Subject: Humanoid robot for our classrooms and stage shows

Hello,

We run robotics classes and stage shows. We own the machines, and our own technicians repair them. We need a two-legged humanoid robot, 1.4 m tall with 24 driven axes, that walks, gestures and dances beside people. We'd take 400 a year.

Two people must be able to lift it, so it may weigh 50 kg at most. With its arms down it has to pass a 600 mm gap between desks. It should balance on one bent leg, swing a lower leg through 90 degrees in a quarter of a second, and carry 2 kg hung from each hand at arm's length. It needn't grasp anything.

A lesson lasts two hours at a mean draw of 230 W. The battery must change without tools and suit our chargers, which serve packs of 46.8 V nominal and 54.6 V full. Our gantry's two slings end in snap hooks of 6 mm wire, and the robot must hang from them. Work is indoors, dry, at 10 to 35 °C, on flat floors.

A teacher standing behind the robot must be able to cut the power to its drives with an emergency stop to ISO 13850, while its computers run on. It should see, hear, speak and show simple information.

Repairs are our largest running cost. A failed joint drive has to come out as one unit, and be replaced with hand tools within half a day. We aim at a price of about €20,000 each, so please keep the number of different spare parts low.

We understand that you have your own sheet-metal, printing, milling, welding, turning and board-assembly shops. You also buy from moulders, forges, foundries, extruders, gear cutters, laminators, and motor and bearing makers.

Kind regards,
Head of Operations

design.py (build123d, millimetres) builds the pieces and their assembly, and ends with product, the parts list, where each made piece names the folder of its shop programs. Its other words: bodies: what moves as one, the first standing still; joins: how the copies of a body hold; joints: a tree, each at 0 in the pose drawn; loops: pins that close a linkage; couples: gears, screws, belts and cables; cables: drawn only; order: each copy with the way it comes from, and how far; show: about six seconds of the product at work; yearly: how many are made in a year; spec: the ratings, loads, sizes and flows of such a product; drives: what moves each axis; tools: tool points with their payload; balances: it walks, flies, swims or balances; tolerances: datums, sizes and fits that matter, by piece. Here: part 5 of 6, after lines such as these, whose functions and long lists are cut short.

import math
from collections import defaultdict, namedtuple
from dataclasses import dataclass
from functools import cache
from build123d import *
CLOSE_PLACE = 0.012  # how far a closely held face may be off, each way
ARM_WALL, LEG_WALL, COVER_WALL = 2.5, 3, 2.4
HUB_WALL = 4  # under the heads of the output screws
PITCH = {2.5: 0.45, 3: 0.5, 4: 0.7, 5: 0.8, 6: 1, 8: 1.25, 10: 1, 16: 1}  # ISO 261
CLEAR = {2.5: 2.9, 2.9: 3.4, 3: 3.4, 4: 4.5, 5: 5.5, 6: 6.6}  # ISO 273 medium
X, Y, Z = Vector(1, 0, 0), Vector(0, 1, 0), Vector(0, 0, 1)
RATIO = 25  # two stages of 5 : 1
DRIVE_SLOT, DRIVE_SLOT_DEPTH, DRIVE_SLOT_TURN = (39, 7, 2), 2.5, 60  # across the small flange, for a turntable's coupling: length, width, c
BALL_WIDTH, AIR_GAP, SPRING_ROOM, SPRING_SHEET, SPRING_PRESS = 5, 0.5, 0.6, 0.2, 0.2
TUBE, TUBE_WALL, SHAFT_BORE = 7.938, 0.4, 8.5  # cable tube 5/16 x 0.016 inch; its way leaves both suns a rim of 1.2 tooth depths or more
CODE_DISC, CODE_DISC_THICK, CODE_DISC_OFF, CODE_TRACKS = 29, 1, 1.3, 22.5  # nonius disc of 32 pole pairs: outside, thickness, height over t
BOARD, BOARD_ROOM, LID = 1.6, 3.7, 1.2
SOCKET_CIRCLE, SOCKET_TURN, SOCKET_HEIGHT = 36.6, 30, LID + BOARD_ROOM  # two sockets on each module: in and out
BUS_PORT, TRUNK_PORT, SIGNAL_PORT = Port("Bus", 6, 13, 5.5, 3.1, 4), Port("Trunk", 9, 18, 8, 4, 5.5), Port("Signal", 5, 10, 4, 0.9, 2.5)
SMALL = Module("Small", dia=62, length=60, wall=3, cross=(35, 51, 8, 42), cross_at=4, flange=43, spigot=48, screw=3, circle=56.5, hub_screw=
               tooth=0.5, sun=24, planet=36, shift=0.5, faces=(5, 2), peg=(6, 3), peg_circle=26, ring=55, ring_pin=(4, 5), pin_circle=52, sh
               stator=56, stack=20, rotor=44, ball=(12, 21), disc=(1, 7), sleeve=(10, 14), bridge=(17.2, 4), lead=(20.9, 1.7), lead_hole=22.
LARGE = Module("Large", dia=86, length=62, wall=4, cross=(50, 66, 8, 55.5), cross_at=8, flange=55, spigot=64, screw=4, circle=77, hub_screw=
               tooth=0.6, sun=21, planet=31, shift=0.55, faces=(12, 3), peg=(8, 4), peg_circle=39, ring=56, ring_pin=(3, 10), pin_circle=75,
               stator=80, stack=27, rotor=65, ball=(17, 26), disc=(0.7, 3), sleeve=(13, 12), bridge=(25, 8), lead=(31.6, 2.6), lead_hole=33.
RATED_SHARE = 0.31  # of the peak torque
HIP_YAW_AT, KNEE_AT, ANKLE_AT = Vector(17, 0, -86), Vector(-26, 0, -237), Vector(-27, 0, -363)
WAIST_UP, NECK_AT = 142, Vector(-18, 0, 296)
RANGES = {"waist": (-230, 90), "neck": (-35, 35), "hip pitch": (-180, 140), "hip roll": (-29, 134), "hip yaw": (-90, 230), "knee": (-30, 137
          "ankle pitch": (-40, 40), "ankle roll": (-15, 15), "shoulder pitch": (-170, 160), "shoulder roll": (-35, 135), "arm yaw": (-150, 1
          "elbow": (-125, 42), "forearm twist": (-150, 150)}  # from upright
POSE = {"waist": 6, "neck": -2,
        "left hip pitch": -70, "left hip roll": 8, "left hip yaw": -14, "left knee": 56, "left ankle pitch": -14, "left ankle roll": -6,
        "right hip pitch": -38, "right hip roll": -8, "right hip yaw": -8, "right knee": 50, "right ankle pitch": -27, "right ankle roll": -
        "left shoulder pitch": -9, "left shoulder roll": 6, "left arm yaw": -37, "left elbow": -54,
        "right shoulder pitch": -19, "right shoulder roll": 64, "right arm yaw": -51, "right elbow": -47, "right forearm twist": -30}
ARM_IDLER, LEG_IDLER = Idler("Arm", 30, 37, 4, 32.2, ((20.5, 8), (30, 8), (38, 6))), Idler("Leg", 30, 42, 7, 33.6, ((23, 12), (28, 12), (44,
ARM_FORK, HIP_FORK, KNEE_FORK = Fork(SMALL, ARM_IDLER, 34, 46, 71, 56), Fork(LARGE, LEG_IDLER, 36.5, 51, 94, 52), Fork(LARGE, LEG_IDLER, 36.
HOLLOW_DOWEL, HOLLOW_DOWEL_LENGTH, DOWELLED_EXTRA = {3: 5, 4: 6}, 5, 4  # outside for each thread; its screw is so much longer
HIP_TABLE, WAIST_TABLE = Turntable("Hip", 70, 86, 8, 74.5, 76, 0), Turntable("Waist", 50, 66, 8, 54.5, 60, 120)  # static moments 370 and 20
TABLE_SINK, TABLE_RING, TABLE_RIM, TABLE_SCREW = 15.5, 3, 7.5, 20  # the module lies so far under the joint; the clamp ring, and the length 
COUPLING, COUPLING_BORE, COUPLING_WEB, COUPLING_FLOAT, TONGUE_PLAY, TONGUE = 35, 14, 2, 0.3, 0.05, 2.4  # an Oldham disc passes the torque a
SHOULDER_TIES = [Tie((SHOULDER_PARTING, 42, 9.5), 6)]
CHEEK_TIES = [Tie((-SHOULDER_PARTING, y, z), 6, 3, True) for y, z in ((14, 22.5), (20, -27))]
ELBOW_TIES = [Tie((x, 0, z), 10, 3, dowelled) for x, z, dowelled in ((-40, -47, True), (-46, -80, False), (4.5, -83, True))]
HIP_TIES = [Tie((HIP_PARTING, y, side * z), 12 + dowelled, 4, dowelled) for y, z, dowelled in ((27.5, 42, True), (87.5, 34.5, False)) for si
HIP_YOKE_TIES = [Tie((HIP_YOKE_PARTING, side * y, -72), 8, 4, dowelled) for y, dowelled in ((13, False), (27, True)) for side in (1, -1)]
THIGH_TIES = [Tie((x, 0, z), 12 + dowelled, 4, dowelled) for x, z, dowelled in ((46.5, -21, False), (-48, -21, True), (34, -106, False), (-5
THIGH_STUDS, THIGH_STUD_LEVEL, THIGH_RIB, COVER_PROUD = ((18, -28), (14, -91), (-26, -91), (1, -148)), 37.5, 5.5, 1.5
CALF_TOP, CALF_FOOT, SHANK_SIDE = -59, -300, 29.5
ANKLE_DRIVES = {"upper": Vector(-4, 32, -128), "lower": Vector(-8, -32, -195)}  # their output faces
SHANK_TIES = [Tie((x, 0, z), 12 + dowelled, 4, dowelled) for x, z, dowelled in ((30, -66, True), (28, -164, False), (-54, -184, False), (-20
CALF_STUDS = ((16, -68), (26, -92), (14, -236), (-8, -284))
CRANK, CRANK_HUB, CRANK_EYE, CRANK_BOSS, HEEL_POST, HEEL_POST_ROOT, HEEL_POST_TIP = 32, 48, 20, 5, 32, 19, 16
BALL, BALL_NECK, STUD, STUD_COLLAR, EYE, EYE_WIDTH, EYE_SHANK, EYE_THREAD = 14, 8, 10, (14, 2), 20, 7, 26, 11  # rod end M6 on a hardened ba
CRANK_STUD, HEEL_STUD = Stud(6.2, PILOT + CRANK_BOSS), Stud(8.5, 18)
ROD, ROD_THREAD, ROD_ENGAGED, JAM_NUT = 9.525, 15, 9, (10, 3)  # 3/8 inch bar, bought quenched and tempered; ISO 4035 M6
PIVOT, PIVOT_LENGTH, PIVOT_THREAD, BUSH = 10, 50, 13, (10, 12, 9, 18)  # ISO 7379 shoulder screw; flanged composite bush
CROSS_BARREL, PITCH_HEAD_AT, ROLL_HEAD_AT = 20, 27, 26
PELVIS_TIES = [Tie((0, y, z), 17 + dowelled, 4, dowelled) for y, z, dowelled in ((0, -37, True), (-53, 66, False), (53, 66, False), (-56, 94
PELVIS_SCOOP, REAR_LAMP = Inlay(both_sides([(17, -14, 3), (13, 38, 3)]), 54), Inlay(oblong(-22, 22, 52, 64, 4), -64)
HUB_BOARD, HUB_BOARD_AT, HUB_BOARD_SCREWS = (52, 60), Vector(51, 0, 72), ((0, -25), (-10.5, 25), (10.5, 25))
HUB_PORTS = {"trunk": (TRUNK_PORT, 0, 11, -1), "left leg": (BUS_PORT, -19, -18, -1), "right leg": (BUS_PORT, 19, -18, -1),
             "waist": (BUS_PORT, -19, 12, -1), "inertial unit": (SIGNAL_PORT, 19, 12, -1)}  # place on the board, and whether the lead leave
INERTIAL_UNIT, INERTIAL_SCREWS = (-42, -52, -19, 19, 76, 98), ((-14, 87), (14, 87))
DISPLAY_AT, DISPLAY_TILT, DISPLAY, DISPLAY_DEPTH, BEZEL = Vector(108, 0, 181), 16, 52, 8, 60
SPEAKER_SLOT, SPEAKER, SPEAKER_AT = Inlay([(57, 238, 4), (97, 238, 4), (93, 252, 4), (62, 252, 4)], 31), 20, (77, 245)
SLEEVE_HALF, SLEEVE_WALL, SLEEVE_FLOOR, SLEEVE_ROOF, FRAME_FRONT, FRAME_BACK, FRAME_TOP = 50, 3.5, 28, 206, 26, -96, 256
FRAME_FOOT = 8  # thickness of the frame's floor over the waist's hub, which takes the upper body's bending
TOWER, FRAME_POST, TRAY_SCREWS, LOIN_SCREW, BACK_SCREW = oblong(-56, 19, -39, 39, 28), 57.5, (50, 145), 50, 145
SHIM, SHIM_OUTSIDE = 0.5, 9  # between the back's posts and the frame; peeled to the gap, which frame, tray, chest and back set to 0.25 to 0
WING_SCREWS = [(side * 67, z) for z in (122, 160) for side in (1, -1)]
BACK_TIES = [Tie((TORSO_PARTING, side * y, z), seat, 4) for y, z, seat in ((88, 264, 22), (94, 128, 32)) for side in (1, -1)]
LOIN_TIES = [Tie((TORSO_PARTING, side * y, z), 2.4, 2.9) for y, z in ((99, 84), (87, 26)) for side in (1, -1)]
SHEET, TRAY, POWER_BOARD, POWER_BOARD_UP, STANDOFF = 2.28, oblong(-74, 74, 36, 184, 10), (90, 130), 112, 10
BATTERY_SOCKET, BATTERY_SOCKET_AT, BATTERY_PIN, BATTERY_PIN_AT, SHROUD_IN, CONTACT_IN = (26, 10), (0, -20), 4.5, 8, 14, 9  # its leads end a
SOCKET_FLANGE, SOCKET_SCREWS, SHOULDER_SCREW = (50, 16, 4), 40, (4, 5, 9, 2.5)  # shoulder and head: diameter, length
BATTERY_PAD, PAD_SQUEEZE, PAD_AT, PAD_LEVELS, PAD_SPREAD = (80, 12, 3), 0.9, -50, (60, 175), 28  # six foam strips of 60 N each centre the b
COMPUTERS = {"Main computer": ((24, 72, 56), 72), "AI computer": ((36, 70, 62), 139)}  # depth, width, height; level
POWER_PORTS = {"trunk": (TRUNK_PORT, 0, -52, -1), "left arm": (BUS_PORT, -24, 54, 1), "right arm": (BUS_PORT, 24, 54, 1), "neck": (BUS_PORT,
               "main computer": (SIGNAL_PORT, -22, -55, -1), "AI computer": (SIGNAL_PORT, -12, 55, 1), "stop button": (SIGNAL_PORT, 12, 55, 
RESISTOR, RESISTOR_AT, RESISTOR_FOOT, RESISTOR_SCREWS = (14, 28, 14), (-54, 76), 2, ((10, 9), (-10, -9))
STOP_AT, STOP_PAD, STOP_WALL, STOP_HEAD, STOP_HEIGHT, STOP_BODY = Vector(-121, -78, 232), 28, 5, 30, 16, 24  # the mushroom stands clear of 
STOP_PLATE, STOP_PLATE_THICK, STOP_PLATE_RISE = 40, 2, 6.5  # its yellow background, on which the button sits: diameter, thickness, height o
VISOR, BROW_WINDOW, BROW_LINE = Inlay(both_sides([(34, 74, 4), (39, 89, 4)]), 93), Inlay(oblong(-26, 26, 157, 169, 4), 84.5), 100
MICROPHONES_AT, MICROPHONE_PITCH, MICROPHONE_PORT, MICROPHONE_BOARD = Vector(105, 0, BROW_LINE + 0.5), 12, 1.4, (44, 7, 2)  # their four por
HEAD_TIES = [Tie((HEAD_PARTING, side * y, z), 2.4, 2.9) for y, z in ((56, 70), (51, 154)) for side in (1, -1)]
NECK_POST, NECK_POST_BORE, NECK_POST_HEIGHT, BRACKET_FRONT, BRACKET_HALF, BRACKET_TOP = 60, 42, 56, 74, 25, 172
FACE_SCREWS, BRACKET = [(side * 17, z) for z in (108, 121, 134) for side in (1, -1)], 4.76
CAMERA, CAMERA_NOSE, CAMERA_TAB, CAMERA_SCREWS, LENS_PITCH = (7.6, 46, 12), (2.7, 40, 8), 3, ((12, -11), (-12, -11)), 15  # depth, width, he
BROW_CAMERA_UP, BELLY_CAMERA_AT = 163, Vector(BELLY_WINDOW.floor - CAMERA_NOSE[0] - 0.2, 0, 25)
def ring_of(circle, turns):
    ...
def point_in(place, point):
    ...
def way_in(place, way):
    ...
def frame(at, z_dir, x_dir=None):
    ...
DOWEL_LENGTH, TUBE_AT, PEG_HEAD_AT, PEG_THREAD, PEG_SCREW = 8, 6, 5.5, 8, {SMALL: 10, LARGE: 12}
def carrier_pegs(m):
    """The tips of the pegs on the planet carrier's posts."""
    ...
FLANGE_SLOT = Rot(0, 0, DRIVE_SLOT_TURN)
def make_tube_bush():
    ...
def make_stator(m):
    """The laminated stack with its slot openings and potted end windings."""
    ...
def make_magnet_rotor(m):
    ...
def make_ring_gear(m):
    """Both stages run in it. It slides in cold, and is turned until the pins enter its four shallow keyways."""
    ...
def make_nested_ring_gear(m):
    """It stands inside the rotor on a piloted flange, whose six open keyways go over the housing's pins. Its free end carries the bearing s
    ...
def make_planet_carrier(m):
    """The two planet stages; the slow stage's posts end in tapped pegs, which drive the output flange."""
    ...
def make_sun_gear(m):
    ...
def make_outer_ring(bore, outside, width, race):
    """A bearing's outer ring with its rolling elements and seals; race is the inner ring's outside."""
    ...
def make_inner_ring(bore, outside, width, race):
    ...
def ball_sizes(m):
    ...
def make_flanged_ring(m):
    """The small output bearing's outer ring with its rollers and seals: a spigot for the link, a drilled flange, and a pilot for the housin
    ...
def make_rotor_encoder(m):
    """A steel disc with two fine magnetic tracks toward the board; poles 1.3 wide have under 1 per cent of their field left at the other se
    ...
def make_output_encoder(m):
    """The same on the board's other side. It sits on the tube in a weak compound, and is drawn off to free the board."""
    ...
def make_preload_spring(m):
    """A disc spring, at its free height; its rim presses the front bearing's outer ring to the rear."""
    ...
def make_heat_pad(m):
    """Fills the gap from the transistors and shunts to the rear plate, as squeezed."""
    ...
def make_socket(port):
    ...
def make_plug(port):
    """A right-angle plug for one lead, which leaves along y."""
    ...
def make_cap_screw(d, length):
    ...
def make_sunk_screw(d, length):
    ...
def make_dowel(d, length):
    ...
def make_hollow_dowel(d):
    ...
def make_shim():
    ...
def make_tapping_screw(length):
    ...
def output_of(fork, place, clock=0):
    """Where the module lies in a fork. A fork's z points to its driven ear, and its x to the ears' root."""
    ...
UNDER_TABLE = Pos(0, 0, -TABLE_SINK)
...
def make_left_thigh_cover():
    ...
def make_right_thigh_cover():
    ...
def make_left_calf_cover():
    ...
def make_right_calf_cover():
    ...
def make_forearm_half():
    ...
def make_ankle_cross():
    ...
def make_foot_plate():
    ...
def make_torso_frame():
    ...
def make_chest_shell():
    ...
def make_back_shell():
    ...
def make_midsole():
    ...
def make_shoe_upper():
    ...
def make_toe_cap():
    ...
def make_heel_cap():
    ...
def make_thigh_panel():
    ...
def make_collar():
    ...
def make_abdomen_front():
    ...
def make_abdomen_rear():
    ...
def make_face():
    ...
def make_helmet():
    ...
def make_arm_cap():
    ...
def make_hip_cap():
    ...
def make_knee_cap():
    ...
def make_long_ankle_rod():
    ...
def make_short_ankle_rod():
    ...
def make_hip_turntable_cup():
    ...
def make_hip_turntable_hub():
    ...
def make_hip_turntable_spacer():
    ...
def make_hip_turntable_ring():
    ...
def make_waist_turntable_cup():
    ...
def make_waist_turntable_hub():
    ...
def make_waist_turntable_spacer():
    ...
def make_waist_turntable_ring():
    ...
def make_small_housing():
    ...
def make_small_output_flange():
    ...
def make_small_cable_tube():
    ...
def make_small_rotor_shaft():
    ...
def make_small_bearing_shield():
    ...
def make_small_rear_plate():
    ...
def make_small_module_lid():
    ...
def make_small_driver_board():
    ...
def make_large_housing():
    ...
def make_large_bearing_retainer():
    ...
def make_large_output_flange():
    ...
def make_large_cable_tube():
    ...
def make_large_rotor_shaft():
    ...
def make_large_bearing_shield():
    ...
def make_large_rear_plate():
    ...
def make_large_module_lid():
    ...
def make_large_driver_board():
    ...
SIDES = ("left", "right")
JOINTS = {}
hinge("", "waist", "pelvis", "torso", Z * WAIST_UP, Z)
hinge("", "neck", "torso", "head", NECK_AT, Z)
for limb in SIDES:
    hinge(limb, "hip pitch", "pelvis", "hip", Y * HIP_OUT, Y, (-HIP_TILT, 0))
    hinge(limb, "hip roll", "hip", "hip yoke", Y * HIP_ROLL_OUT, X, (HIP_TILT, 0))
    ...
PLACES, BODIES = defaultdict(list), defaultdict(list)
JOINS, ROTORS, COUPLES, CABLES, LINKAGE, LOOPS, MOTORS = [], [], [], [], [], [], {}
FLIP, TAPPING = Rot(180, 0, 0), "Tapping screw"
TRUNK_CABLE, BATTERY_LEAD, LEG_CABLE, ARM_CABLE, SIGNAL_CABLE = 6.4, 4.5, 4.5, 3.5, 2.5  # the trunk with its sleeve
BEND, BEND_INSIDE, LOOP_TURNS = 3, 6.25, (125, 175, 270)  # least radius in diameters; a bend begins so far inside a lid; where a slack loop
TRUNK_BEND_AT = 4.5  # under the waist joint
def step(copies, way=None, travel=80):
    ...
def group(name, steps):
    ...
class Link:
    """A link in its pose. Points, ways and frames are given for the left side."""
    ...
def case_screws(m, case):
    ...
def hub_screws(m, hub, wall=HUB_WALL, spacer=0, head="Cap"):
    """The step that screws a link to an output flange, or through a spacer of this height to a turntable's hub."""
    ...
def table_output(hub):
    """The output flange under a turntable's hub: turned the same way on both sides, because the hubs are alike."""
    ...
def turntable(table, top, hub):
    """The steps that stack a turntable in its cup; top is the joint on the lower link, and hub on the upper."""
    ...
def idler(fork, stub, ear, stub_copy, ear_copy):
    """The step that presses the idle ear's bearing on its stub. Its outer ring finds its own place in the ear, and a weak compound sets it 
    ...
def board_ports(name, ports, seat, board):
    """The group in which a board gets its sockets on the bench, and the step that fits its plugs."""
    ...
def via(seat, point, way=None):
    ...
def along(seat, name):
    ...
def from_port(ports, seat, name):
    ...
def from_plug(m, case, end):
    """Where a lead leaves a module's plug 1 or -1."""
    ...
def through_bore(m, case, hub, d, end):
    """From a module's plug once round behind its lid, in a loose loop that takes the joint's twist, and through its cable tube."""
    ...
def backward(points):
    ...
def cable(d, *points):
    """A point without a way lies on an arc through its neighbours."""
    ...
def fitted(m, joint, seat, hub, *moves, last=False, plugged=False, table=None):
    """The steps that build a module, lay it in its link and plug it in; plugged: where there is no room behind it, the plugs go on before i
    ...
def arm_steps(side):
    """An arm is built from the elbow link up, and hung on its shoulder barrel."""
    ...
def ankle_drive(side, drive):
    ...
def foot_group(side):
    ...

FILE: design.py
def leg_steps(side):
    """A leg is built from the shank up, and hung on its hip barrel."""
    hip, yoke, thigh, shank = (Link(name, side) for name in ("hip", "hip yoke", "thigh", "shank"))
    pitch_case, pitch_hub = Link("pelvis", side).seat(HIP_CASE), hip.seat(PITCH_HUB)
    roll_case, roll_hub = hip.seat(output_of(HIP_FORK, HIP_BARREL, HIP_CLOCK)), yoke.seat(output_of(HIP_FORK, HIP_YOKE_FORK))
    yaw_case, yaw_hub = thigh.seat(THIGH_TOP * UNDER_TABLE), table_output(yoke.seat(HIP_YOKE_HUB))
    knee_case, knee_hub = shank.seat(output_of(KNEE_FORK, KNEE_BARREL, KNEE_CLOCK)), thigh.seat(output_of(KNEE_FORK, THIGH_FORK))
    (upper_case, upper_hub, upper_rod), (lower_case, lower_hub, lower_rod) = (ankle_drive(side, drive) for drive in ANKLE_DRIVES)
    barrels = [hip.put_turned(f"Hip barrel {half}", FLIP) for half in ("front", "rear")]
    yokes = [yoke.put(f"Hip yoke {half}") for half in ("front", "rear")]
    thighs, shanks = ([link.put_handed(f"{name} {half}") for half in ("outer", "inner")] for link, name in ((thigh, "thigh"), (shank, "shank")))
    cable(LEG_CABLE, *through_bore(LARGE, pitch_case, pitch_hub, LEG_CABLE, 1), *hip.along("hip barrel"), *backward(from_plug(LARGE, roll_case, -1)))
    cable(LEG_CABLE, *from_plug(LARGE, roll_case, 1), *along(roll_case, "hip stub"), *yoke.along("hip yoke"), *backward(through_bore(SMALL, yaw_case, yaw_hub, LEG_CABLE, 1)))
    cable(LEG_CABLE, *from_plug(SMALL, yaw_case, -1), *thigh.along("thigh"), *along(knee_case, "knee stub"), *backward(from_plug(LARGE, knee_case, 1)))
    cable(LEG_CABLE, *from_plug(LARGE, knee_case, -1), *shank.along("shank"), *backward(from_plug(SMALL, upper_case, -1)))
    cable(LEG_CABLE, *from_plug(SMALL, upper_case, 1), *shank.along("calf"), *backward(from_plug(SMALL, lower_case, 1)))
    inner_half = group(f"{side} inner shank", [step(shanks[1]), *fitted(SMALL, f"{side} lower crank", lower_case, lower_hub, shank.way(Y) * 80, last=True), case_screws(SMALL, lower_case)])
    leg = group(f"{side} leg", [
        step(shanks[0]), *fitted(LARGE, f"{side} knee", knee_case, knee_hub, shank.way(-Y) * 80), case_screws(LARGE, knee_case),
        *fitted(SMALL, f"{side} upper crank", upper_case, upper_hub, shank.way(-Y) * 80), case_screws(SMALL, upper_case),
        inner_half, *shank.closed(f"@{side} inner shank", -Y, SHANK_TIES, -Y, shanks[0]),
        foot_group(side), step(f"@{side} foot", shank.way(-Z)), shank.screws("Ankle pivot", [ANKLE_AT + Y * PITCH_HEAD_AT], Y, 90),
        *upper_rod, *lower_rod, *shank.covers("calf cover", CALF_STUDS, SHANK_SIDE),
        idler(KNEE_FORK, knee_case, knee_hub, shanks[1], thighs[1]), step(thighs[0], thigh.way(Y)), *hub_screws(LARGE, knee_hub),
        *fitted(SMALL, f"{side} hip yaw", yaw_case, yaw_hub, thigh.way(-Y) * 100, table=HIP_TABLE), *thigh.closed(thighs[1], -Y, THIGH_TIES, -Y, thighs[0]),
        *thigh.covers("thigh cover", THIGH_STUDS, THIGH_STUD_LEVEL), thigh.bonded(thigh.put("Thigh panel", PANEL_SEAT), thighs[0], X), *thigh.caps("Knee cap", KNEE_FORK, THIGH_FORK, thighs),
        *turntable(HIP_TABLE, thigh.seat(THIGH_TOP), yoke.seat(HIP_YOKE_HUB)), step(yokes[0], yoke.way(Z)), *hub_screws(SMALL, yoke.seat(HIP_YOKE_HUB), spacer=HUB_TOP)])
    return [step(barrels[0], hip.way(Y)), *hub_screws(LARGE, pitch_hub), *fitted(LARGE, f"{side} hip roll", roll_case, roll_hub, hip.way(-X) * 150), case_screws(LARGE, roll_case),
            *hip.closed(barrels[1], -X, HIP_TIES, X, barrels[1], 150), idler(HIP_FORK, roll_case, roll_hub, barrels[1], yokes[1]),
            leg, step(f"@{side} leg", yoke.way(X), 120), *hub_screws(LARGE, roll_hub), *yoke.closed(yokes[1], -X, HIP_YOKE_TIES, -X, yokes[0], 100),
            *yoke.caps("Hip cap", HIP_FORK, HIP_YOKE_FORK, yokes)]


def pelvis_steps():
    pelvis, torso, (unit_front, unit_back, unit_side, _, unit_foot, unit_top) = Link("pelvis"), Link("torso"), INERTIAL_UNIT
    front, rear, board = pelvis.put("Pelvis front"), pelvis.put("Pelvis rear"), pelvis.put("Hub board", HUB_SEAT)
    hub, waist, waist_hub = pelvis.seat(HUB_SEAT), pelvis.seat(WAIST_CASE), table_output(torso.seat(WAIST_HUB))
    soldered, plugs = board_ports("hub", HUB_PORTS, hub, board)
    steps = [step(front), soldered, step("@hub", pelvis.way(-X)), pelvis.screws("Cap screw M3x6", [at - X * BOARD for at in pelvis_posts(front=True)], -X), plugs,
             *fitted(SMALL, "waist", waist, waist_hub, pelvis.way(-X) * 80, table=WAIST_TABLE)]
    for side in SIDES:
        half = Link("pelvis", side)
        steps += fitted(LARGE, f"{side} hip pitch", half.seat(HIP_CASE), Link("hip", side).seat(PITCH_HUB), pelvis.way(-X) * 100, plugged=half.right)
        cable(LEG_CABLE, *from_port(HUB_PORTS, hub, f"{side} leg"), *half.along("hub to hip"), *backward(from_plug(LARGE, half.seat(HIP_CASE), -1)))
    lamp, unit = Vector(REAR_LAMP.floor + COVER_WALL, 0, (REAR_LAMP.corners[0][1] + REAR_LAMP.corners[2][1]) / 2), (unit_front + unit_back) / 2
    bend, lid = (HUB_BOARD_AT.X - BOARD - SOCKET_HEIGHT - TRUNK_PORT.high / 2) / 2, WAIST_UP - TABLE_SINK - SMALL.length
    # The trunk lies in two loose turns under the battery, untwisted at the middle of the waist's travel: 160 degrees each way on 0.68 m
    cable(TRUNK_CABLE, *from_port(POWER_PORTS, torso.seat(POWER_SEAT), "trunk"), *torso.along("waist loop"), torso.via(-Z * TRUNK_BEND_AT, -Z), via(waist, -Z * SMALL.length, -Z),
          pelvis.via((bend, 0, lid - bend), X), pelvis.via((2 * bend, 0, lid), Z), *backward(from_port(HUB_PORTS, hub, "trunk")))
    cable(ARM_CABLE, *from_port(HUB_PORTS, hub, "waist"), *pelvis.along("hub to waist"), *backward(from_plug(SMALL, waist, -1)))
    cable(SIGNAL_CABLE, *from_port(HUB_PORTS, hub, "inertial unit"), *pelvis.along("hub to inertial unit"), pelvis.via((unit, unit_side, (unit_foot + unit_top) / 2), Y))
    cable(SIGNAL_CABLE, pelvis.via((unit, 0, unit_foot), -Z), *pelvis.along("rear lamp"), pelvis.via(lamp + Vector(1.6, 7), -X))
    lamp_side = group("pelvis rear", [step(rear), pelvis.bonded(pelvis.put("Rear lens"), rear, -X), pelvis.bonded(pelvis.put("Lamp strip", frame(lamp, -X, Y)), rear, X, 80),
                                      step(pelvis.put("Inertial unit"), pelvis.way(X)), pelvis.screws("Cap screw M3x16", [(unit_front, *spot) for spot in INERTIAL_SCREWS], X)])
    return steps + [lamp_side, *pelvis.closed("@pelvis rear", -X, PELVIS_TIES, -X, front), *(case_screws(LARGE, pelvis.seat(case)) for case in HIP_CASES),
                    *turntable(WAIST_TABLE, pelvis.seat(WAIST_TOP), torso.seat(WAIST_HUB))]


def tray_group():
    """Computers and braking resistor on the tray's front, the power board behind it."""
    torso = Link("torso")
    steps, posts = [step(torso.put("Electronics tray"))], corner_holes(*POWER_BOARD, POWER_BOARD_UP)
    for name, (size, level) in COMPUTERS.items():
        steps += [step(torso.put(name, frame((TRAY_FRONT, 0, level), X, Y)), torso.way(X)), torso.screws("Cap screw M3x8", [(FRAME_FRONT, *hole) for hole in corner_holes(*size[1:], level)], -X)]
    steps += [step(torso.put("Braking resistor", frame((TRAY_FRONT, *RESISTOR_AT), X, Y)), torso.way(X)),
              torso.screws("Cap screw M3x8", [(TRAY_FRONT + RESISTOR_FOOT, *hole) for hole in RESISTOR_HOLES], X), torso.screws("Nut M3", [(FRAME_FRONT, *hole) for hole in RESISTOR_HOLES], -X)]
    soldered, plugs = board_ports("power", POWER_PORTS, torso.seat(POWER_SEAT), torso.put("Power board", POWER_SEAT))
    contacts = [torso.put("Battery contact", SOCKET_SEAT * Pos(hand * BATTERY_PIN_AT, 0, 0)) for hand in (1, -1)]
    soldered["steps"].append(step([torso.put("Battery socket", SOCKET_SEAT), *contacts], torso.way(-X)))  # on its two leads
    return group("electronics", steps + [
        torso.screws("Standoff", [(FRAME_FRONT, *hole) for hole in posts], -X), torso.screws("Cap screw M3x6", [(TRAY_FRONT, *hole) for hole in posts], X),
        soldered, step("@power", torso.way(-X)), torso.screws("Cap screw M3x6", [(FRAME_FRONT - STANDOFF - BOARD, *hole) for hole in posts], -X), plugs])


def torso_cables():
    torso, ((main_size, main), (ai_size, ai)) = Link("torso"), COMPUTERS.values()
    ai_top, main_foot = ai + ai_size[2] / 2, main - main_size[2] / 2

    def lead(name):
        return from_port(POWER_PORTS, torso.seat(POWER_SEAT), name)

    for hand in (1, -1):
        pad, r = point_in(POWER_SEAT * Pos(BATTERY_SOCKET_AT), (-hand * BATTERY_PIN_AT, 0, BOARD)), BEND * BATTERY_LEAD
        cable(BATTERY_LEAD, torso.via(point_in(SOCKET_SEAT, (hand * BATTERY_PIN_AT, SOCKET_FLANGE[1] / 2, -BATTERY_LEAD / 2 - 0.5)), -Z), torso.via(pad + (Z - X) * r, -Z), torso.via(pad, X))
    cable(ARM_CABLE, *lead("neck"), *torso.along("board to neck"), *backward(from_plug(SMALL, torso.seat(NECK_CASE), -1)))
    for side in SIDES:
        half = Link("torso", side)
        cable(ARM_CABLE, *lead(f"{side} arm"), *half.along("board to shoulder"), *backward(from_plug(SMALL, half.seat(SHOULDER_MODULE), -1)))
        cable(SIGNAL_CABLE, half.via((TRAY_FRONT + 6, main_size[1] / 2, main + 22), Y), half.via((TRAY_FRONT + 9, 49, main + 38), Z), half.via((TRAY_FRONT + 9, 52, 186), Z),
              half.via((SPEAKER_SLOT.floor - 6, SPEAKER_AT[0], 220), Z), half.via((SPEAKER_SLOT.floor - 6, SPEAKER_AT[0], SPEAKER_AT[1] - 5), Z))
    cable(ARM_CABLE, *lead("braking resistor"), *torso.along("board to resistor"), torso.via((TRAY_FRONT + RESISTOR[2] / 2, RESISTOR_AT[0], RESISTOR_AT[1] - RESISTOR[1] / 2), Z))
    cable(SIGNAL_CABLE, *lead("main computer"), torso.via((22, 22, 31), X), torso.via((TRAY_FRONT + 7, 22, main_foot), Z))
    cable(SIGNAL_CABLE, *lead("AI computer"), torso.via((22, 12, 189), X), torso.via((TRAY_FRONT + 7, 12, ai_top), -Z))
    cable(SIGNAL_CABLE, *lead("stop button"), *torso.along("board to stop button"), torso.via(STOP_AT + X * STOP_BODY, -X),
          torso.via(STOP_AT + X * (STOP_BODY - STOP_PLATE_RISE), -X))
    cable(SIGNAL_CABLE, torso.via((TRAY_FRONT + 7, 0, main + main_size[2] / 2), Z), torso.via((TRAY_FRONT + 7, 0, ai - ai_size[2] / 2), Z))
    cable(SIGNAL_CABLE, torso.via((TRAY_FRONT + 7, -12, main_foot), -Z), torso.via(BELLY_CAMERA_AT + Vector(-CAMERA[0], -12), X))
    cable(SIGNAL_CABLE, torso.via((TRAY_FRONT + 7, 0, ai_top), Z), torso.via((56, 0, 184), X), torso.via(point_in(DISPLAY_SEAT, -Z * (DISPLAY_DEPTH + 4)), way_in(DISPLAY_SEAT, Z)))

def torso_steps():
    torso = Link("torso")
    frame_copy, chest, back, belly = map(torso.put, ("Torso frame", "Chest shell", "Back shell", "Abdomen front"))
    steps = [step(frame_copy, torso.way(Z)), *hub_screws(SMALL, torso.seat(WAIST_HUB), FRAME_FOOT, HUB_TOP)]
    for joint, case, hub in (("neck", NECK_CASE, Link("head").seat(NECK_HUB)), *((f"{side} shoulder pitch", case, Link("shoulder", side).seat(PITCH_HUB)) for side, case in zip(SIDES, (SHOULDER_MODULE, mirrored_frame(SHOULDER_MODULE))))):
        steps += [*fitted(SMALL, joint, torso.seat(case), hub, torso.way(way_in(case, -Z)) * (SMALL.cast_nose + HUB_WALL + 0.5), torso.way(X) * 120), case_screws(SMALL, torso.seat(case))]
    bezel, battery = torso.put("Display bezel", DISPLAY_SEAT), torso.put("Battery")
    JOINS.append([battery, frame_copy, "snap"])
    pack = group("battery", [step(battery), *(torso.bonded(torso.put("Battery pad", seat), battery, way_in(seat, Z), 10) for seat in PAD_SEATS)])
    screen = group("screen", [step(bezel), torso.bonded(torso.put("Display", DISPLAY_SEAT), bezel, way_in(DISPLAY_SEAT, -Z))])
    JOINS.append([bezel, chest, "glue"])
    chest_side = group("chest", [
        step(chest), screen, step("@screen", torso.way(way_in(DISPLAY_SEAT, Z)), 30), *(torso.bonded(torso.put(f"{side} speaker grille"), chest, X, 90) for side in ("Left", "Right")),
        *(torso.bonded(torso.put("Speaker", frame((SPEAKER_SLOT.floor - COVER_WALL, hand * SPEAKER_AT[0], SPEAKER_AT[1]), X)), chest, -X, 70) for hand in (1, -1))])
    belly_side = group("belly", [
        step(belly), *(torso.bonded(torso.put(piece), belly, X) for piece in ("Orange panel", "Belly window")), step(torso.put("Depth camera", BELLY_CAMERA), torso.way(-X), 120),
        torso.screws(TAPPING, [point_in(BELLY_CAMERA, (*spot, -CAMERA[0])) for spot in CAMERA_SCREWS], -X, 120)])
    back_side = group("back", [
        step(back), step(torso.put("Handle", HANDLE_SEAT), torso.way(HANDLE_WAY)), torso.screws("Cap screw M6x25", [foot - HANDLE_WAY * HANDLE_PAD for foot in HANDLE_FEET], -HANDLE_WAY),
        torso.bonded(torso.put("Stop plate", frame(STOP_AT, -X)), back, -X),
        step(torso.put("Stop button", frame(STOP_AT - X * STOP_PLATE_RISE, -X)), torso.way(-X)), *(torso.bonded(torso.put("Shim", frame(tie.at, X)), back, X, 80) for tie in BACK_POSTS)])
    torso_cables()
    return steps + [
        tray_group(), step("@electronics", torso.way(X)), torso.screws("Cap screw M4x10", [(TRAY_FRONT, hand * FRAME_POST, z) for z in TRAY_SCREWS for hand in (1, -1)], X),
        torso.screws("Shoulder screw", [SOCKET_SEAT.position + Y * hand * SOCKET_SCREWS / 2 for hand in (1, -1)], -X, 130),
        torso.bonded(torso.put("Collar"), frame_copy, Z, 80), chest_side, step("@chest", torso.way(X), 130), torso.screws("Cap screw M4x10", [(FRAME_FRONT, *spot) for spot in WING_SCREWS], -X, 130),
        belly_side, step("@belly", torso.way(X), 160), step(torso.put("Abdomen rear"), torso.way(-X), 120), torso.ties(LOIN_TIES, -X),
        torso.screws("Cap screw M3x10", [spot - X * COVER_WALL for spot in LOIN_POSTS], -X),
        back_side, step("@back", torso.way(-X), 120), torso.ties(BACK_TIES + BACK_POSTS, -X), pack, step("@battery", torso.way(-X), 150)]


def head_steps():
    head, torso, inside = Link("head"), Link("torso"), BRACKET_FRONT - BRACKET
    bracket, face, neck, hub = head.put("Head bracket"), head.put("Face"), torso.seat(NECK_CASE), head.seat(NECK_HUB)
    lamp, microphones = Vector(VISOR.floor - COVER_WALL, 0, (VISOR.corners[0][1] + VISOR.corners[1][1]) / 2), MICROPHONES_AT - X * MICROPHONE_BOARD[2]
    camera_back = Vector(BRACKET_FRONT, 0, BROW_CAMERA_UP)
    ai_size, ai = COMPUTERS["AI computer"]
    cable(SIGNAL_CABLE, torso.via((TRAY_FRONT + 7, -12, ai + ai_size[2] / 2), Z), *torso.along("neck"),
          via(neck, (0, 0, -SMALL.length - 6), Z), via(hub, (0, 0, 0), Z), head.via((0, 0, 70), Z), head.via(camera_back, X))
    cable(SIGNAL_CABLE, head.via(camera_back + Y * 12, -X), *head.along("camera to microphones"), head.via(microphones + Y * MICROPHONE_PITCH, X))
    cable(SIGNAL_CABLE, head.via(microphones, -X), *head.along("microphones to lamp"), head.via(lamp - X * BOARD, X))
    face_side = group("face", [
        step(face), *(head.bonded(head.put(piece), face, X) for piece in ("Visor", "Brow window")), head.bonded(head.put("Lamp strip", frame(lamp, X, Y)), face, -X, 90),
        head.bonded(head.put("Microphone array", frame(MICROPHONES_AT, -X, Y)), face, -X, 100), head.bonded(head.put("Left cheek plate"), face, Y), head.bonded(head.put("Right cheek plate"), face, -Y)])
    return [step(head.put("Neck post"), head.way(Z)), *hub_screws(SMALL, hub), step(bracket, head.way(Z)),
            head.screws("Cap screw M3x10", [p + Z * (NECK_POST_HEIGHT + BRACKET) for p in BRACKET_SCREWS], Z), step(head.put("Depth camera", BROW_CAMERA), head.way(X)),
            head.screws("Cap screw M3x8", [point_in(BROW_CAMERA, (*spot, CAMERA_TAB - CAMERA[0])) for spot in CAMERA_SCREWS], X),
            face_side, step("@face", head.way(X), 100), head.screws("Long tapping screw", [(inside, *spot) for spot in FACE_SCREWS], -X, 120),
            step(head.put("Helmet"), head.way(-X), 100), head.ties(HEAD_TIES, -X)]


BODIES["pelvis"] = []
ORDER = [*pelvis_steps(), *leg_steps("right"), *leg_steps("left"), *torso_steps(), *arm_steps("left"), *arm_steps("right"), *head_steps()]


def copies(piece, shape):
    return [place * shape for place in PLACES[piece]]


if __name__ == "__main__":
    assembly = Compound(children=[
        *copies("Pelvis front", make_pelvis_front()),  # Pelvis front
        *copies("Pelvis rear", make_pelvis_rear()),  # Pelvis rear
        *copies("Hip barrel front", make_hip_barrel_front()),  # Hip barrel front
        *copies("Hip barrel rear", make_hip_barrel_rear()),  # Hip barrel rear
        *copies("Torso frame", make_torso_frame()),  # Torso frame
        *copies("Foot plate", make_foot_plate()),  # Foot plate
        *copies("Left shoulder barrel rear", make_left_shoulder_barrel_rear()),  # Left shoulder barrel rear
        *copies("Right shoulder barrel rear", make_right_shoulder_barrel_rear()),  # Right shoulder barrel rear
        *copies("Left shoulder barrel front", make_left_shoulder_barrel_front()),  # Left shoulder barrel front
        *copies("Right shoulder barrel front", make_right_shoulder_barrel_front()),  # Right shoulder barrel front
        *copies("Left elbow link inner", make_left_elbow_link_inner()),  # Left elbow link inner
        *copies("Right elbow link inner", make_right_elbow_link_inner()),  # Right elbow link inner
        *copies("Left elbow link outer", make_left_elbow_link_outer()),  # Left elbow link outer
        *copies("Right elbow link outer", make_right_elbow_link_outer()),  # Right elbow link outer
        *copies("Hip yoke front", make_hip_yoke_front()),  # Hip yoke front
        *copies("Hip yoke rear", make_hip_yoke_rear()),  # Hip yoke rear
        *copies("Upper arm inner", make_upper_arm_inner()),  # Upper arm inner
        *copies("Upper arm outer", make_upper_arm_outer()),  # Upper arm outer
        *copies("Forearm half", make_forearm_half()),  # Forearm half
        *copies("Chest shell", make_chest_shell()),  # Chest shell
        *copies("Back shell", make_back_shell()),  # Back shell
        *copies("Left shoulder yoke rear", make_left_shoulder_yoke_rear()),  # Left shoulder yoke rear
        *copies("Right shoulder yoke rear", make_right_shoulder_yoke_rear()),  # Right shoulder yoke rear
        *copies("Left shoulder yoke front", make_left_shoulder_yoke_front()),  # Left shoulder yoke front
        *copies("Right shoulder yoke front", make_right_shoulder_yoke_front()),  # Right shoulder yoke front
        *copies("Left elbow cover", make_left_elbow_cover()),  # Left elbow cover
        *copies("Right elbow cover", make_right_elbow_cover()),  # Right elbow cover
        *copies("Left thigh outer", make_left_thigh_outer()),  # Left thigh outer
        *copies("Right thigh outer", make_right_thigh_outer()),  # Right thigh outer
        *copies("Left thigh inner", make_left_thigh_inner()),  # Left thigh inner
        *copies("Right thigh inner", make_right_thigh_inner()),  # Right thigh inner
        *copies("Left thigh cover", make_left_thigh_cover()),  # Left thigh cover
        *copies("Right thigh cover", make_right_thigh_cover()),  # Right thigh cover
        *copies("Left shank outer", make_left_shank_outer()),  # Left shank outer
        *copies("Right shank outer", make_right_shank_outer()),  # Right shank outer
        *copies("Left shank inner", make_left_shank_inner()),  # Left shank inner
        *copies("Right shank inner", make_right_shank_inner()),  # Right shank inner
        *copies("Left calf cover", make_left_calf_cover()),  # Left calf cover
        *copies("Right calf cover", make_right_calf_cover()),  # Right calf cover
        *copies("Ankle cross", make_ankle_cross()),  # Ankle cross
        *copies("Ankle crank", make_ankle_crank()),  # Ankle crank
        *copies("Long ankle rod", make_long_ankle_rod()),  # Long ankle rod
        *copies("Short ankle rod", make_short_ankle_rod()),  # Short ankle rod
        *copies("Handle", make_handle()),  # Handle
        *copies("Neck post", make_neck_post()),  # Neck post
        *copies("Wrist stem", make_wrist_stem()),  # Wrist stem
        *copies("Display bezel", make_display_bezel()),  # Display bezel
        *copies("Head bracket", make_head_bracket()),  # Head bracket
        *copies("Electronics tray", make_electronics_tray()),  # Electronics tray
        *copies("Power board", make_power_board()),  # Power board
        *copies("Hub board", make_hub_board()),  # Hub board
        *copies("Hip turntable cup", make_hip_turntable_cup()),  # Hip turntable cup
        *copies("Hip turntable hub", make_hip_turntable_hub()),  # Hip turntable hub
        *copies("Hip turntable spacer", make_hip_turntable_spacer()),  # Hip turntable spacer
        *copies("Hip turntable ring", make_hip_turntable_ring()),  # Hip turntable ring
        *copies("Waist turntable cup", make_waist_turntable_cup()),  # Waist turntable cup
        *copies("Waist turntable hub", make_waist_turntable_hub()),  # Waist turntable hub
        *copies("Waist turntable spacer", make_waist_turntable_spacer()),  # Waist turntable spacer
        *copies("Waist turntable ring", make_waist_turntable_ring()),  # Waist turntable ring
        *copies("Coupling disc", make_coupling_disc()),  # Coupling disc
        *copies("Small housing", make_small_housing()),  # Small housing
        *copies("Large housing", make_large_housing()),  # Large housing
        *copies("Large bearing retainer", make_large_bearing_retainer()),  # Large bearing retainer
        *copies("Small output flange", make_small_output_flange()),  # Small output flange
        *copies("Large output flange", make_large_output_flange()),  # Large output flange
        *copies("Small cable tube", make_small_cable_tube()),  # Small cable tube
        *copies("Large cable tube", make_large_cable_tube()),  # Large cable tube
        *copies("Small rotor shaft", make_small_rotor_shaft()),  # Small rotor shaft
        *copies("Large rotor shaft", make_large_rotor_shaft()),  # Large rotor shaft
        *copies("Small bearing shield", make_small_bearing_shield()),  # Small bearing shield
        *copies("Large bearing shield", make_large_bearing_shield()),  # Large bearing shield
        *copies("Small rear plate", make_small_rear_plate()),  # Small rear plate
        *copies("Large rear plate", make_large_rear_plate()),  # Large rear plate
        *copies("Small module lid", make_small_module_lid()),  # Small module lid
        *copies("Large module lid", make_large_module_lid()),  # Large module lid
        *copies("Small driver board", make_small_driver_board()),  # Small driver board
        *copies("Large driver board", make_large_driver_board()),  # Large driver board
        *copies("Tube bush", make_tube_bush()),  # Tube bush
        *copies("Face", make_face()),  # Face
        *copies("Helmet", make_helmet()),  # Helmet
        *copies("Abdomen front", make_abdomen_front()),  # Abdomen front
        *copies("Abdomen rear", make_abdomen_rear()),  # Abdomen rear
        *copies("Arm cap", make_arm_cap()),  # Arm cap
        *copies("Hip cap", make_hip_cap()),  # Hip cap
        *copies("Knee cap", make_knee_cap()),  # Knee cap
        *copies("Midsole", make_midsole()),  # Midsole
        *copies("Outsole", make_outsole()),  # Outsole
        *copies("Shoe upper", make_shoe_upper()),  # Shoe upper
        *copies("Toe cap", make_toe_cap()),  # Toe cap
        *copies("Heel cap", make_heel_cap()),  # Heel cap
        *copies("Thigh panel", make_thigh_panel()),  # Thigh panel
        *copies("Collar", make_collar()),  # Collar
        *copies("Orange panel", make_orange_panel()),  # Orange panel
        *copies("Visor", make_visor()),  # Visor
        *copies("Brow window", make_brow_window()),  # Brow window
        *copies("Belly window", make_belly_window()),  # Belly window
        *copies("Rear lens", make_rear_lens()),  # Rear lens
        *copies("Left hand", make_left_hand()),  # Left hand
        *copies("Right hand", make_right_hand()),  # Right hand
        *copies("Left cheek plate", make_left_cheek_plate()),  # Left cheek plate
        *copies("Right cheek plate", make_right_cheek_plate()),  # Right cheek plate
        *copies("Left speaker grille", make_left_speaker_grille()),  # Left speaker grille
        *copies("Right speaker grille", make_right_speaker_grille()),  # Right speaker grille
        *copies("Stop plate", make_stop_plate()),  # Stop plate
        *copies("Small stator", make_stator(SMALL)),  # Small stator
        *copies("Small magnet rotor", make_magnet_rotor(SMALL)),  # Small magnet rotor
        *copies("Small ring gear", make_ring_gear(SMALL)),  # Small ring gear
        *copies("Small planet carrier", make_planet_carrier(SMALL)),  # Small planet carrier
        *copies("Small sun gear", make_sun_gear(SMALL)),  # Small sun gear
        *copies("Small rotor encoder ring", make_rotor_encoder(SMALL)),  # Small rotor encoder ring
        *copies("Small output encoder ring", make_output_encoder(SMALL)),  # Small output encoder ring
        *copies("Small rotor bearing outer ring", make_outer_ring(*ball_sizes(SMALL))),  # Small rotor bearing outer ring
        *copies("Small rotor bearing inner ring", make_inner_ring(*ball_sizes(SMALL))),  # Small rotor bearing inner ring
        *copies("Small output bearing outer ring", make_flanged_ring(SMALL)),  # Small output bearing outer ring
        *copies("Small output bearing inner ring", make_inner_ring(*SMALL.cross)),  # Small output bearing inner ring
        *copies("Small preload spring", make_preload_spring(SMALL)),  # Small preload spring
        *copies("Small heat pad", make_heat_pad(SMALL)),  # Small heat pad
        *copies("Large stator", make_stator(LARGE)),  # Large stator
        *copies("Large magnet rotor", make_magnet_rotor(LARGE)),  # Large magnet rotor
        *copies("Large ring gear", make_nested_ring_gear(LARGE)),  # Large ring gear
        *copies("Large planet carrier", make_planet_carrier(LARGE)),  # Large planet carrier
        *copies("Large sun gear", make_sun_gear(LARGE)),  # Large sun gear
        *copies("Large rotor encoder ring", make_rotor_encoder(LARGE)),  # Large rotor encoder ring
        *copies("Large output encoder ring", make_output_encoder(LARGE)),  # Large output encoder ring
        *copies("Large rotor bearing outer ring", make_outer_ring(*ball_sizes(LARGE))),  # Large rotor bearing outer ring
        *copies("Large rotor bearing inner ring", make_inner_ring(*ball_sizes(LARGE))),  # Large rotor bearing inner ring
        *copies("Large output bearing outer ring", make_outer_ring(*LARGE.cross)),  # Large output bearing outer ring
        *copies("Large output bearing inner ring", make_inner_ring(*LARGE.cross)),  # Large output bearing inner ring
        *copies("Large preload spring", make_preload_spring(LARGE)),  # Large preload spring
        *copies("Large heat pad", make_heat_pad(LARGE)),  # Large heat pad
        *copies("Arm idler outer ring", make_outer_ring(*ARM_IDLER[1:5])),  # Arm idler outer ring
        *copies("Arm idler inner ring", make_inner_ring(*ARM_IDLER[1:5])),  # Arm idler inner ring
        *copies("Leg idler outer ring", make_outer_ring(*LEG_IDLER[1:5])),  # Leg idler outer ring
        *copies("Leg idler inner ring", make_inner_ring(*LEG_IDLER[1:5])),  # Leg idler inner ring
        *copies("Hip turntable outer ring", make_outer_ring(*HIP_TABLE[1:5])),  # Hip turntable outer ring
        *copies("Hip turntable inner ring", make_inner_ring(*HIP_TABLE[1:5])),  # Hip turntable inner ring
        *copies("Waist turntable outer ring", make_outer_ring(*WAIST_TABLE[1:5])),  # Waist turntable outer ring
        *copies("Waist turntable inner ring", make_inner_ring(*WAIST_TABLE[1:5])),  # Waist turntable inner ring
        *copies("Bus socket", make_socket(BUS_PORT)),  # Bus socket
        *copies("Bus plug", make_plug(BUS_PORT)),  # Bus plug
        *copies("Trunk socket", make_socket(TRUNK_PORT)),  # Trunk socket
        *copies("Trunk plug", make_plug(TRUNK_PORT)),  # Trunk plug
        *copies("Signal socket", make_socket(SIGNAL_PORT)),  # Signal socket
        *copies("Signal plug", make_plug(SIGNAL_PORT)),  # Signal plug
        *copies("Bus terminator", make_plug(BUS_PORT._replace(high=3))),  # Bus terminator
        *copies("Rod end eye", make_rod_end_eye()),  # Rod end eye
        *copies("Rod end stud", make_rod_end_stud(CRANK_STUD)),  # Rod end stud
        *copies("Long rod end stud", make_rod_end_stud(HEEL_STUD)),  # Long rod end stud
        *copies("Ankle bush", make_ankle_bush()),  # Ankle bush
        *copies("Ankle pivot", make_ankle_pivot()),  # Ankle pivot
        *copies("Inertial unit", make_inertial_unit()),  # Inertial unit
        *copies("Lamp strip", make_lamp_strip()),  # Lamp strip
        *copies("Battery", make_battery()),  # Battery
        *copies("Battery socket", make_battery_socket()),  # Battery socket
        *copies("Battery contact", make_battery_contact()),  # Battery contact
        *copies("Battery pad", make_battery_pad()),  # Battery pad
        *copies("Shoulder screw", make_shoulder_screw()),  # Shoulder screw
        *copies("Standoff", make_standoff()),  # Standoff
        *copies("Display", make_display()),  # Display
        *copies("Speaker", make_speaker()),  # Speaker
        *copies("Depth camera", make_depth_camera()),  # Depth camera
        *copies("Microphone array", make_microphone_array()),  # Microphone array
        *copies("Stop button", make_stop_button()),  # Stop button
        *copies("Braking resistor", make_braking_resistor()),  # Braking resistor
        *copies("Jam nut", make_nut(6, *JAM_NUT)),  # Jam nut
        *copies("Nut M3", make_nut(3, 5.5, 2.4)),  # Nut M3
        *copies("Main computer", make_computer("Main computer")),  # Main computer
        *copies("AI computer", make_computer("AI computer")),  # AI computer
        *copies("Shim", make_shim()),  # Shim
        *copies("Tapping screw", make_tapping_screw(9.5)),  # Tapping screw
        *copies("Long tapping screw", make_tapping_screw(13)),  # Long tapping screw
        *copies("Cap screw M3x6", make_cap_screw(3, 6)),  # Cap screw M3x6
        *copies("Cap screw M3x8", make_cap_screw(3, 8)),  # Cap screw M3x8
        *copies("Cap screw M3x10", make_cap_screw(3, 10)),  # Cap screw M3x10
        *copies("Cap screw M3x12", make_cap_screw(3, 12)),  # Cap screw M3x12
        *copies("Cap screw M3x16", make_cap_screw(3, 16)),  # Cap screw M3x16
        *copies("Cap screw M3x20", make_cap_screw(3, 20)),  # Cap screw M3x20
        *copies("Cap screw M3x35", make_cap_screw(3, 35)),  # Cap screw M3x35
        *copies("Cap screw M4x10", make_cap_screw(4, 10)),  # Cap screw M4x10
        *copies("Cap screw M4x12", make_cap_screw(4, 12)),  # Cap screw M4x12
        *copies("Cap screw M4x16", make_cap_screw(4, 16)),  # Cap screw M4x16
        *copies("Cap screw M4x20", make_cap_screw(4, 20)),  # Cap screw M4x20
        *copies("Cap screw M4x25", make_cap_screw(4, 25)),  # Cap screw M4x25
        *copies("Cap screw M4x30", make_cap_screw(4, 30)),  # Cap screw M4x30
        *copies("Cap screw M4x40", make_cap_screw(4, 40)),  # Cap screw M4x40
        *copies("Cap screw M5x12", make_cap_screw(5, 12)),  # Cap screw M5x12
        *copies("Cap screw M6x25", make_cap_screw(6, 25)),  # Cap screw M6x25
        *copies("Sunk screw M2.5x6", make_sunk_screw(2.5, 6)),  # Sunk screw M2.5x6
        *copies("Sunk screw M2.5x10", make_sunk_screw(2.5, 10)),  # Sunk screw M2.5x10
        *copies("Sunk screw M3x10", make_sunk_screw(3, 10)),  # Sunk screw M3x10
        *copies("Sunk screw M3x20", make_sunk_screw(3, 20)),  # Sunk screw M3x20
        *copies("Sunk screw M4x10", make_sunk_screw(4, 10)),  # Sunk screw M4x10
        *copies("Sunk screw M4x12", make_sunk_screw(4, 12)),  # Sunk screw M4x12
        *copies("Dowel 3x8", make_dowel(3, 8)),  # Dowel 3x8
        *copies("Dowel 3x10", make_dowel(3, 10)),  # Dowel 3x10
        *copies("Dowel 3x14", make_dowel(3, 14)),  # Dowel 3x14
        *copies("Dowel 4x5", make_dowel(4, 5)),  # Dowel 4x5
        *copies("Dowel 4x8", make_dowel(4, 8)),  # Dowel 4x8
        *copies("Hollow dowel 5", make_hollow_dowel(3)),  # Hollow dowel 5
        *copies("Hollow dowel 6", make_hollow_dowel(4)),  # Hollow dowel 6
    ])


# ================================================================ the product
WHITE, GREY = "#f4f4f2 paint", "#535558 paint"


def made(material, finish, *names, **more):
    return {name: {"folder": name.lower().replace(" ", "_"), "material": material, "finish": finish, **more} for name in names}


def handed(*names):
    return [f"{side.capitalize()} {name}" for name in names for side in SIDES]


def sized(*names):
    return [f"{m.name} {name}" for name in names for m in (SMALL, LARGE)]


def bought(name, material, finish, grams, **more):
    return {"bought": name, "material": material, "finish": finish, "grams": grams, **more}


def thread(d, male, start, end):
    return {"male": male, "d": d, "pitch": PITCH[d], "from": list(start), "to": list(end)}


def module_units(m, grams):
    motor = f"frameless motor {m.stator} x {m.stack} with thermistor, rotor {m.rotor}, 48 V, {m.rpm} rpm, {m.peak / RATIO / GEAR_EFFICIENCY:.1f} N m peak"
    gears = f"hollow two-stage planetary reducer set {RATIO} : 1, module {m.tooth}, case-hardened suns of {m.sun} teeth shifted {m.shift}, {m.peak} N m peak"
    cross = "sealed full-complement crossed roller bearing {} x {} x {}".format(*m.cross) + f", outer ring with a drilled flange {m.dia}, 7 kN and 150 N m static" * m.flanged
    disc = f"magnetic nonius encoder disc {CODE_DISC}, 32 and 31 pole pairs on a steel back"
    units = {"stator": (motor, "laminated silicon steel", "copper"), "magnet rotor": (motor, "steel ring with neodymium magnets", "nickel"),
             "ring gear": (gears, "steel", "steel"), "planet carrier": (gears, "steel", "blackened steel"), "sun gear": (gears, "steel", "steel"),
             "output bearing outer ring": (cross, "bearing steel", "ground steel"), "output bearing inner ring": (cross, "bearing steel", "ground steel"),
             "rotor encoder ring": (f"{disc}, bore {m.ball[0]}", "steel", "blackened steel"), "output encoder ring": (f"{disc}, bore {round(TUBE)}", "steel", "blackened steel"),
             "preload spring": (f"disc spring for a ball bearing of {m.ball[1]}, {SPRING_SHEET} thick, 15 N", "spring steel", "blackened steel"),
             "heat pad": (f"self-adhesive thermal gap pad, 2 thick, {m.bridge[1]} wide, 6 W/m K", "silicone", "grey rubber")}
    ball = {"bought": "BEARING 6801" if m is SMALL else "BEARING 6803"}
    pieces = {f"{m.name} {name}": bought(*unit, mass) for (name, unit), mass in zip(units.items(), grams)}
    pieces[f"{m.name} planet carrier"]["threads"] = [thread(m.screw, False, p, p - Z * PEG_THREAD) for p in carrier_pegs(m)]
    pieces[f"{m.name} preload spring"]["flexible"] = True
    return {**pieces, **{f"{m.name} rotor bearing {ring} ring": ball for ring in ("outer", "inner")}}

def tolerances():
    """A coupling's flanks set a turntable's backlash, and a shoulder barrel's halves are screwed together at both levels of their rim."""
    def flanks(plane, width, level):
        return [plane.from_local_coords((COUPLING / 2 - 3, side * width / 2, level)) for side in (1, -1)]

    faces = {"Coupling disc": [p for root in TONGUE_ROOTS for p in flanks(root, TONGUE_WIDTH, TONGUE / 2)],
             **{name: flanks(Plane(slot), DRIVE_SLOT[1], -TONGUE / 2) for name, slot in (("Small output flange", FLANGE_SLOT), ("Waist turntable hub", HUB_SLOT), ("Hip turntable hub", HUB_SLOT))},
             **{f"{side} shoulder barrel {half}": [(x, hand * (y + HOLLOW_DOWEL[3] / 2 + 0.5), z) for x, y, z in (SHOULDER_TIES[0].at, CHEEK_TIES[0].at)]
                for side, hand in (("Left", 1), ("Right", -1)) for half in ("rear", "front")}}
    return {name: {"features": [{"at": list(p), "place": CLOSE_PLACE} for p in points]} for name, points in faces.items()}


def drive(joint, m, motor=None, motors=1, lever=1, **more):
    peak = m.peak * motors * lever
    return {"joint": joint, "by": MOTORS[motor or joint], "rated": round(peak * RATED_SHARE, 1), "peak": int(peak), "speed": int(m.rpm / RATIO * 6 / lever), "brake": False, **more}


def posture(seconds, legs, **angles):
    move, angles = {}, {**angles, **dict(zip(LEG_AXES, zip(*legs)))}
    for kind in RANGES:
        angle = angles.get(kind.replace(" ", "_"), 0)
        for name, value in zip([kind] if kind in JOINTS else [f"{side} {kind}" for side in SIDES], angle if isinstance(angle, tuple) else (angle, angle)):
            move[name] = value - POSE.get(name, 0)
    return {"move": move, "seconds": seconds}


GEAR_EFFICIENCY = 0.94
LEG_AXES = ("hip_pitch", "hip_roll", "hip_yaw", "knee", "ankle_pitch", "ankle_roll")
STANCE, KNEE_UP = ((-64, 3, 0, 58, -21, 6), (-55, -15, 0, 48, -16, 7)), (-110, 26, 12, 110, 20, -8)
STANDARDS = {"Cap screw": "ISO4762", "Sunk screw": "ISO10642", "Dowel": "ISO2338"}
BATTERY_PORT = "floating blind-mate panel connector, 2 contacts, 80 A, with silicone leads of 10 AWG"
ROD_END = "rod end M6 with hardened ball stud M10 x 1, ball 14, 25 degrees of tilt"

product = {
    "name": "Bipedal humanoid robot, 1.4 m, 24 axes",
    "yearly": 400,
    "pieces": {
        # The castings are A356-T6, as the foundry treats them
        **made("aluminium A356", GREY, "Pelvis front", "Pelvis rear", "Hip barrel front", "Hip barrel rear", "Torso frame", "Foot plate",
               *handed("shoulder barrel rear", "shoulder barrel front", "elbow link inner", "elbow link outer")),
        **made("aluminium A356", WHITE, "Hip yoke front", "Hip yoke rear", "Upper arm inner", "Upper arm outer", "Forearm half", "Chest shell", "Back shell",
               *handed("shoulder yoke rear", "shoulder yoke front", "elbow cover", "thigh outer", "thigh inner", "thigh cover", "shank outer", "shank inner", "calf cover")),
        **made("alloy steel 42CrMo4", "blackened steel", "Ankle cross", "Long ankle rod", "Short ankle rod", "Coupling disc", *sized("rotor shaft", "output flange")),
        **made("aluminium 7075-T6", "aluminium", "Ankle crank", "Large bearing retainer",
               *(f"{table.name} turntable {piece}" for table in (HIP_TABLE, WAIST_TABLE) for piece in ("cup", "hub", "spacer", "ring"))),
        **made("aluminium 6061-T6", "aluminium", "Display bezel", *sized("housing", "bearing shield", "rear plate", "module lid")),
        **made("aluminium 6061-T6", "black anodised aluminium", "Neck post", "Wrist stem"),
        **made("aluminium 6061-T6", WHITE, "Handle"),
        **made("aluminium 5052-H32", "aluminium", "Head bracket", "Electronics tray"),
        **made("stainless steel 304", "stainless steel", *sized("cable tube")),
        **made("FR4", "green", "Power board", "Hub board", *sized("driver board")),
        **made("acetal (POM)", "black plastic", "Tube bush"),
        **made("acrylic", "clear", "Brow window", "Belly window"),
        **made("PC-ABS", "#f4f4f2 plastic", "Face"),
        **made("PC-ABS", "#4b4d50 plastic", "Helmet", "Abdomen front", "Abdomen rear", "Thigh panel"),
        **made("PC-ABS", "#17181a plastic", "Collar"),
        **made("PC-ABS", "#64666a plastic", "Arm cap", "Hip cap", "Knee cap"),
        **made("foam", "#f4f4f2 foam", "Midsole"),
        **made("rubber NR", "black rubber", "Outsole"),
        **made("rubber NBR", "#535558 rubber", "Shoe upper", *handed("hand")),
        **made("rubber NBR", "#f4f4f2 rubber", "Toe cap", "Heel cap"),
        **made("resin", GREY, *handed("cheek plate", "speaker grille")),
        **made("resin", "#f9603a paint", "Orange panel"),
        **made("resin", "#f6c500 paint", "Stop plate"),
        **made("resin", "#101114 plastic", "Visor"),  # smoked resin that light passes
        **made("resin", "clear", "Rear lens"),
        **module_units(SMALL, (151, 74, 39, 79, 3, 46, 26, 4.5, 4.5, 0.2, 1.5)),
        **module_units(LARGE, (362, 143, 99, 162, 9, 62, 26, 4, 4.5, 0.2, 4)),
        **{f"{table.name} turntable {ring} ring": bought("sealed crossed roller bearing {} x {} x {}".format(*table[1:4]), "bearing steel", "ground steel", grams)
           for table, masses in ((HIP_TABLE, (80, 35)), (WAIST_TABLE, (62, 26))) for ring, grams in zip(("outer", "inner"), masses)},
        **{f"Hollow dowel {outside}": bought(f"ground hollow dowel {outside} x {CLEAR[d]} x {HOLLOW_DOWEL_LENGTH}", "steel", "ground steel", 0.5) for d, outside in HOLLOW_DOWEL.items()},
        **{f"{size.name} idler {ring} ring": bought("sealed {}, {} x {} x {}".format(kind, *size[1:4]), "bearing steel", "ground steel", grams)
           for size, kind, masses in ((ARM_IDLER, "ball bearing 6706", (6, 3)), (LEG_IDLER, "full-complement ball bearing 6806, 5 kN static", (18, 9))) for ring, grams in zip(("outer", "inner"), masses)},
        **{f"{port.name} {piece}": bought(f"{kind}, {contacts}", "PA6", finish, grams * share)
           for port, contacts, finish, grams in ((BUS_PORT, "2 power and 2 signal contacts, 30 A, 60 A peak", "yellow plastic", 1), (SIGNAL_PORT, "6 contacts, 3 A", "white plastic", 0.5),
                                                 (TRUNK_PORT, "2 power and 2 signal contacts, 60 A, 120 A peak", "yellow plastic", 3))
           for piece, kind, share in (("socket", "keyed board socket", 1), ("plug", "keyed right-angle plug for latching crimp contacts", 2))},
        "Bus terminator": bought("keyed blanking plug with a 120 ohm CAN terminator", "PA6", "black plastic", 1),
        "Rod end eye": bought(ROD_END, "steel", "blackened steel", 16, threads=[thread(6, False, -Z * EYE_SHANK, Z * (EYE_THREAD - EYE_SHANK))]),
        **{name: bought(ROD_END, "bearing steel", "chrome", grams, threads=[thread(STUD, True, -Z * size.out, -Z * (size.out + size.thread))])
           for name, size, grams in (("Rod end stud", CRANK_STUD, 16), ("Long rod end stud", HEEL_STUD, 23))},
        "Ankle bush": bought("flanged composite bush 10 x 12 x 9, flange 18", "steel, bronze and PTFE", "bronze", 3),
        "Ankle pivot": bought("ground pivot bolt 10 x 50 with an M8 end, class 12.9", "steel", "blackened steel", 46, threads=[thread(8, True, -Z * PIVOT_LENGTH, -Z * (PIVOT_LENGTH + PIVOT_THREAD))]),
        "Standoff": bought("hexagon standoff M3 x 10", "brass", "brass", 1.6, threads=[thread(3, False, Z * 0, Z * STANDOFF)]),
        "Shim": bought(f"self-adhesive laminated shim {CLEAR[4]} x {SHIM_OUTSIDE} x 0.8, peeled to fit in leaves of 0.05", "aluminium", "aluminium", 0.1),
        "Inertial unit": bought("inertial measuring unit with CAN port, 9 to 60 V 1 W, with a 5 V lamp output", "aluminium", "black anodised aluminium", 20),
        "Lamp strip": bought("LED strip 5 V 0.5 W", "FR4", "white plastic", 2),
        "Battery": bought("quick-release lithium-ion battery 13S3P, 46.8 V, 15 Ah, with protection, precharge, thermistor and power switch", "PC-ABS V0", "#4b4d50 plastic", 4100),
        "Battery pad": bought("self-adhesive microcellular foam strip {} x {} x {} faced with a UHMW slip film".format(*BATTERY_PAD), "foam", "black foam", 1),
        "Shoulder screw": bought("shoulder screw {} x {} with an M3 end, head {}".format(*SHOULDER_SCREW), "steel", "blackened steel", 2, threads=[thread(3, True, Z * 0, -Z * SOCKET_FLANGE[2])]),
        "Battery socket": bought(BATTERY_PORT, "PA6", "black plastic", 8, threads=[thread(3, False, p, p - Z * SOCKET_FLANGE[2]) for p in ring_of(SOCKET_SCREWS, (0, 180))]),
        "Battery contact": bought(BATTERY_PORT, "brass", "brass", 2.8),
        **{name: bought(kind, "aluminium", "black anodised aluminium", grams, threads=[thread(3, False, (*hole, 0), (*hole, 8)) for hole in corner_holes(*COMPUTERS[name][0][1:])])
           for name, kind, grams in (("Main computer", "four-core computer with Wi-Fi, heat sink and fan, 12 V 15 W", 140), ("AI computer", "16 GB AI computer with heat sink and fan, 12 V 25 W", 200))},
        "Display": bought("round touch display 52, 5 V 1 W", "glass", "#14181e plastic", 30),
        "Speaker": bought("thin round voice speaker, 20 across, 8 ohm, 0.5 W", "steel", "black plastic", 2.5),
        "Depth camera": bought("stereo depth camera with USB hub, 5 V 2 W", "aluminium", "black anodised aluminium", 40),
        "Microphone array": bought("four-microphone array, 5 V", "FR4", "green", 2),
        "Stop button": bought("latching mushroom stop button 30, M16 x 1, 2 NC, 60 V 1 A", "PA6", "red plastic", 20, threads=[thread(16, True, Z * 0, Z * -12)]),
        "Braking resistor": bought("aluminium-cased braking resistor 3.3 ohm, 25 W, 300 J a pulse", "aluminium", "gold anodised aluminium", 14),
        TAPPING: {"bought": "TAPPING 2.9x9.5"},
        "Long tapping screw": {"bought": "TAPPING 2.9x13"},
        "Jam nut": {"bought": "ISO4035 M6"},
        "Nut M3": {"bought": "ISO4032 M3"},
        **{name: {"bought": name.replace(kind, standard)} for name in PLACES for kind, standard in STANDARDS.items() if name.startswith(kind)},
    },
    "bodies": BODIES,
    "joins": JOINS,  # screws in metal also have medium threadlocker, and lamp strips, microphones and collar sit on tape that peels off
    "tolerances": tolerances(),
    "joints": [*JOINTS.values(), *LINKAGE, *ROTORS],
    "loops": LOOPS,
    "couples": COUPLES,
    # Both modules work each ankle axis, though one is named, and the levers are those of the foot at a right angle
    "drives": [drive("waist", SMALL), drive("neck", SMALL),
               *(drive(f"{side} {kind}", LARGE) for side in SIDES for kind in ("hip pitch", "hip roll", "knee")),
               *(drive(f"{side} {kind}", SMALL) for side in SIDES for kind in ("hip yaw", "shoulder pitch", "shoulder roll", "arm yaw", "elbow", "forearm twist")),
               *(drive(f"{side} ankle {kind}", SMALL, f"{side} {crank} crank", 2, arm / CRANK, **{"with": f"{side} ankle {other}"})
                 for side in SIDES for kind, other, crank, arm in (("pitch", "roll", "upper", CRANK), ("roll", "pitch", "lower", HEEL_POST + HEEL_STUD.out)))],
    "tools": [{"on": f"{side.capitalize()} hand-1", "at": list(Link("forearm", side).point((0, -14, -144))), "payload_kg": 2} for side in SIDES],
    "balances": True,
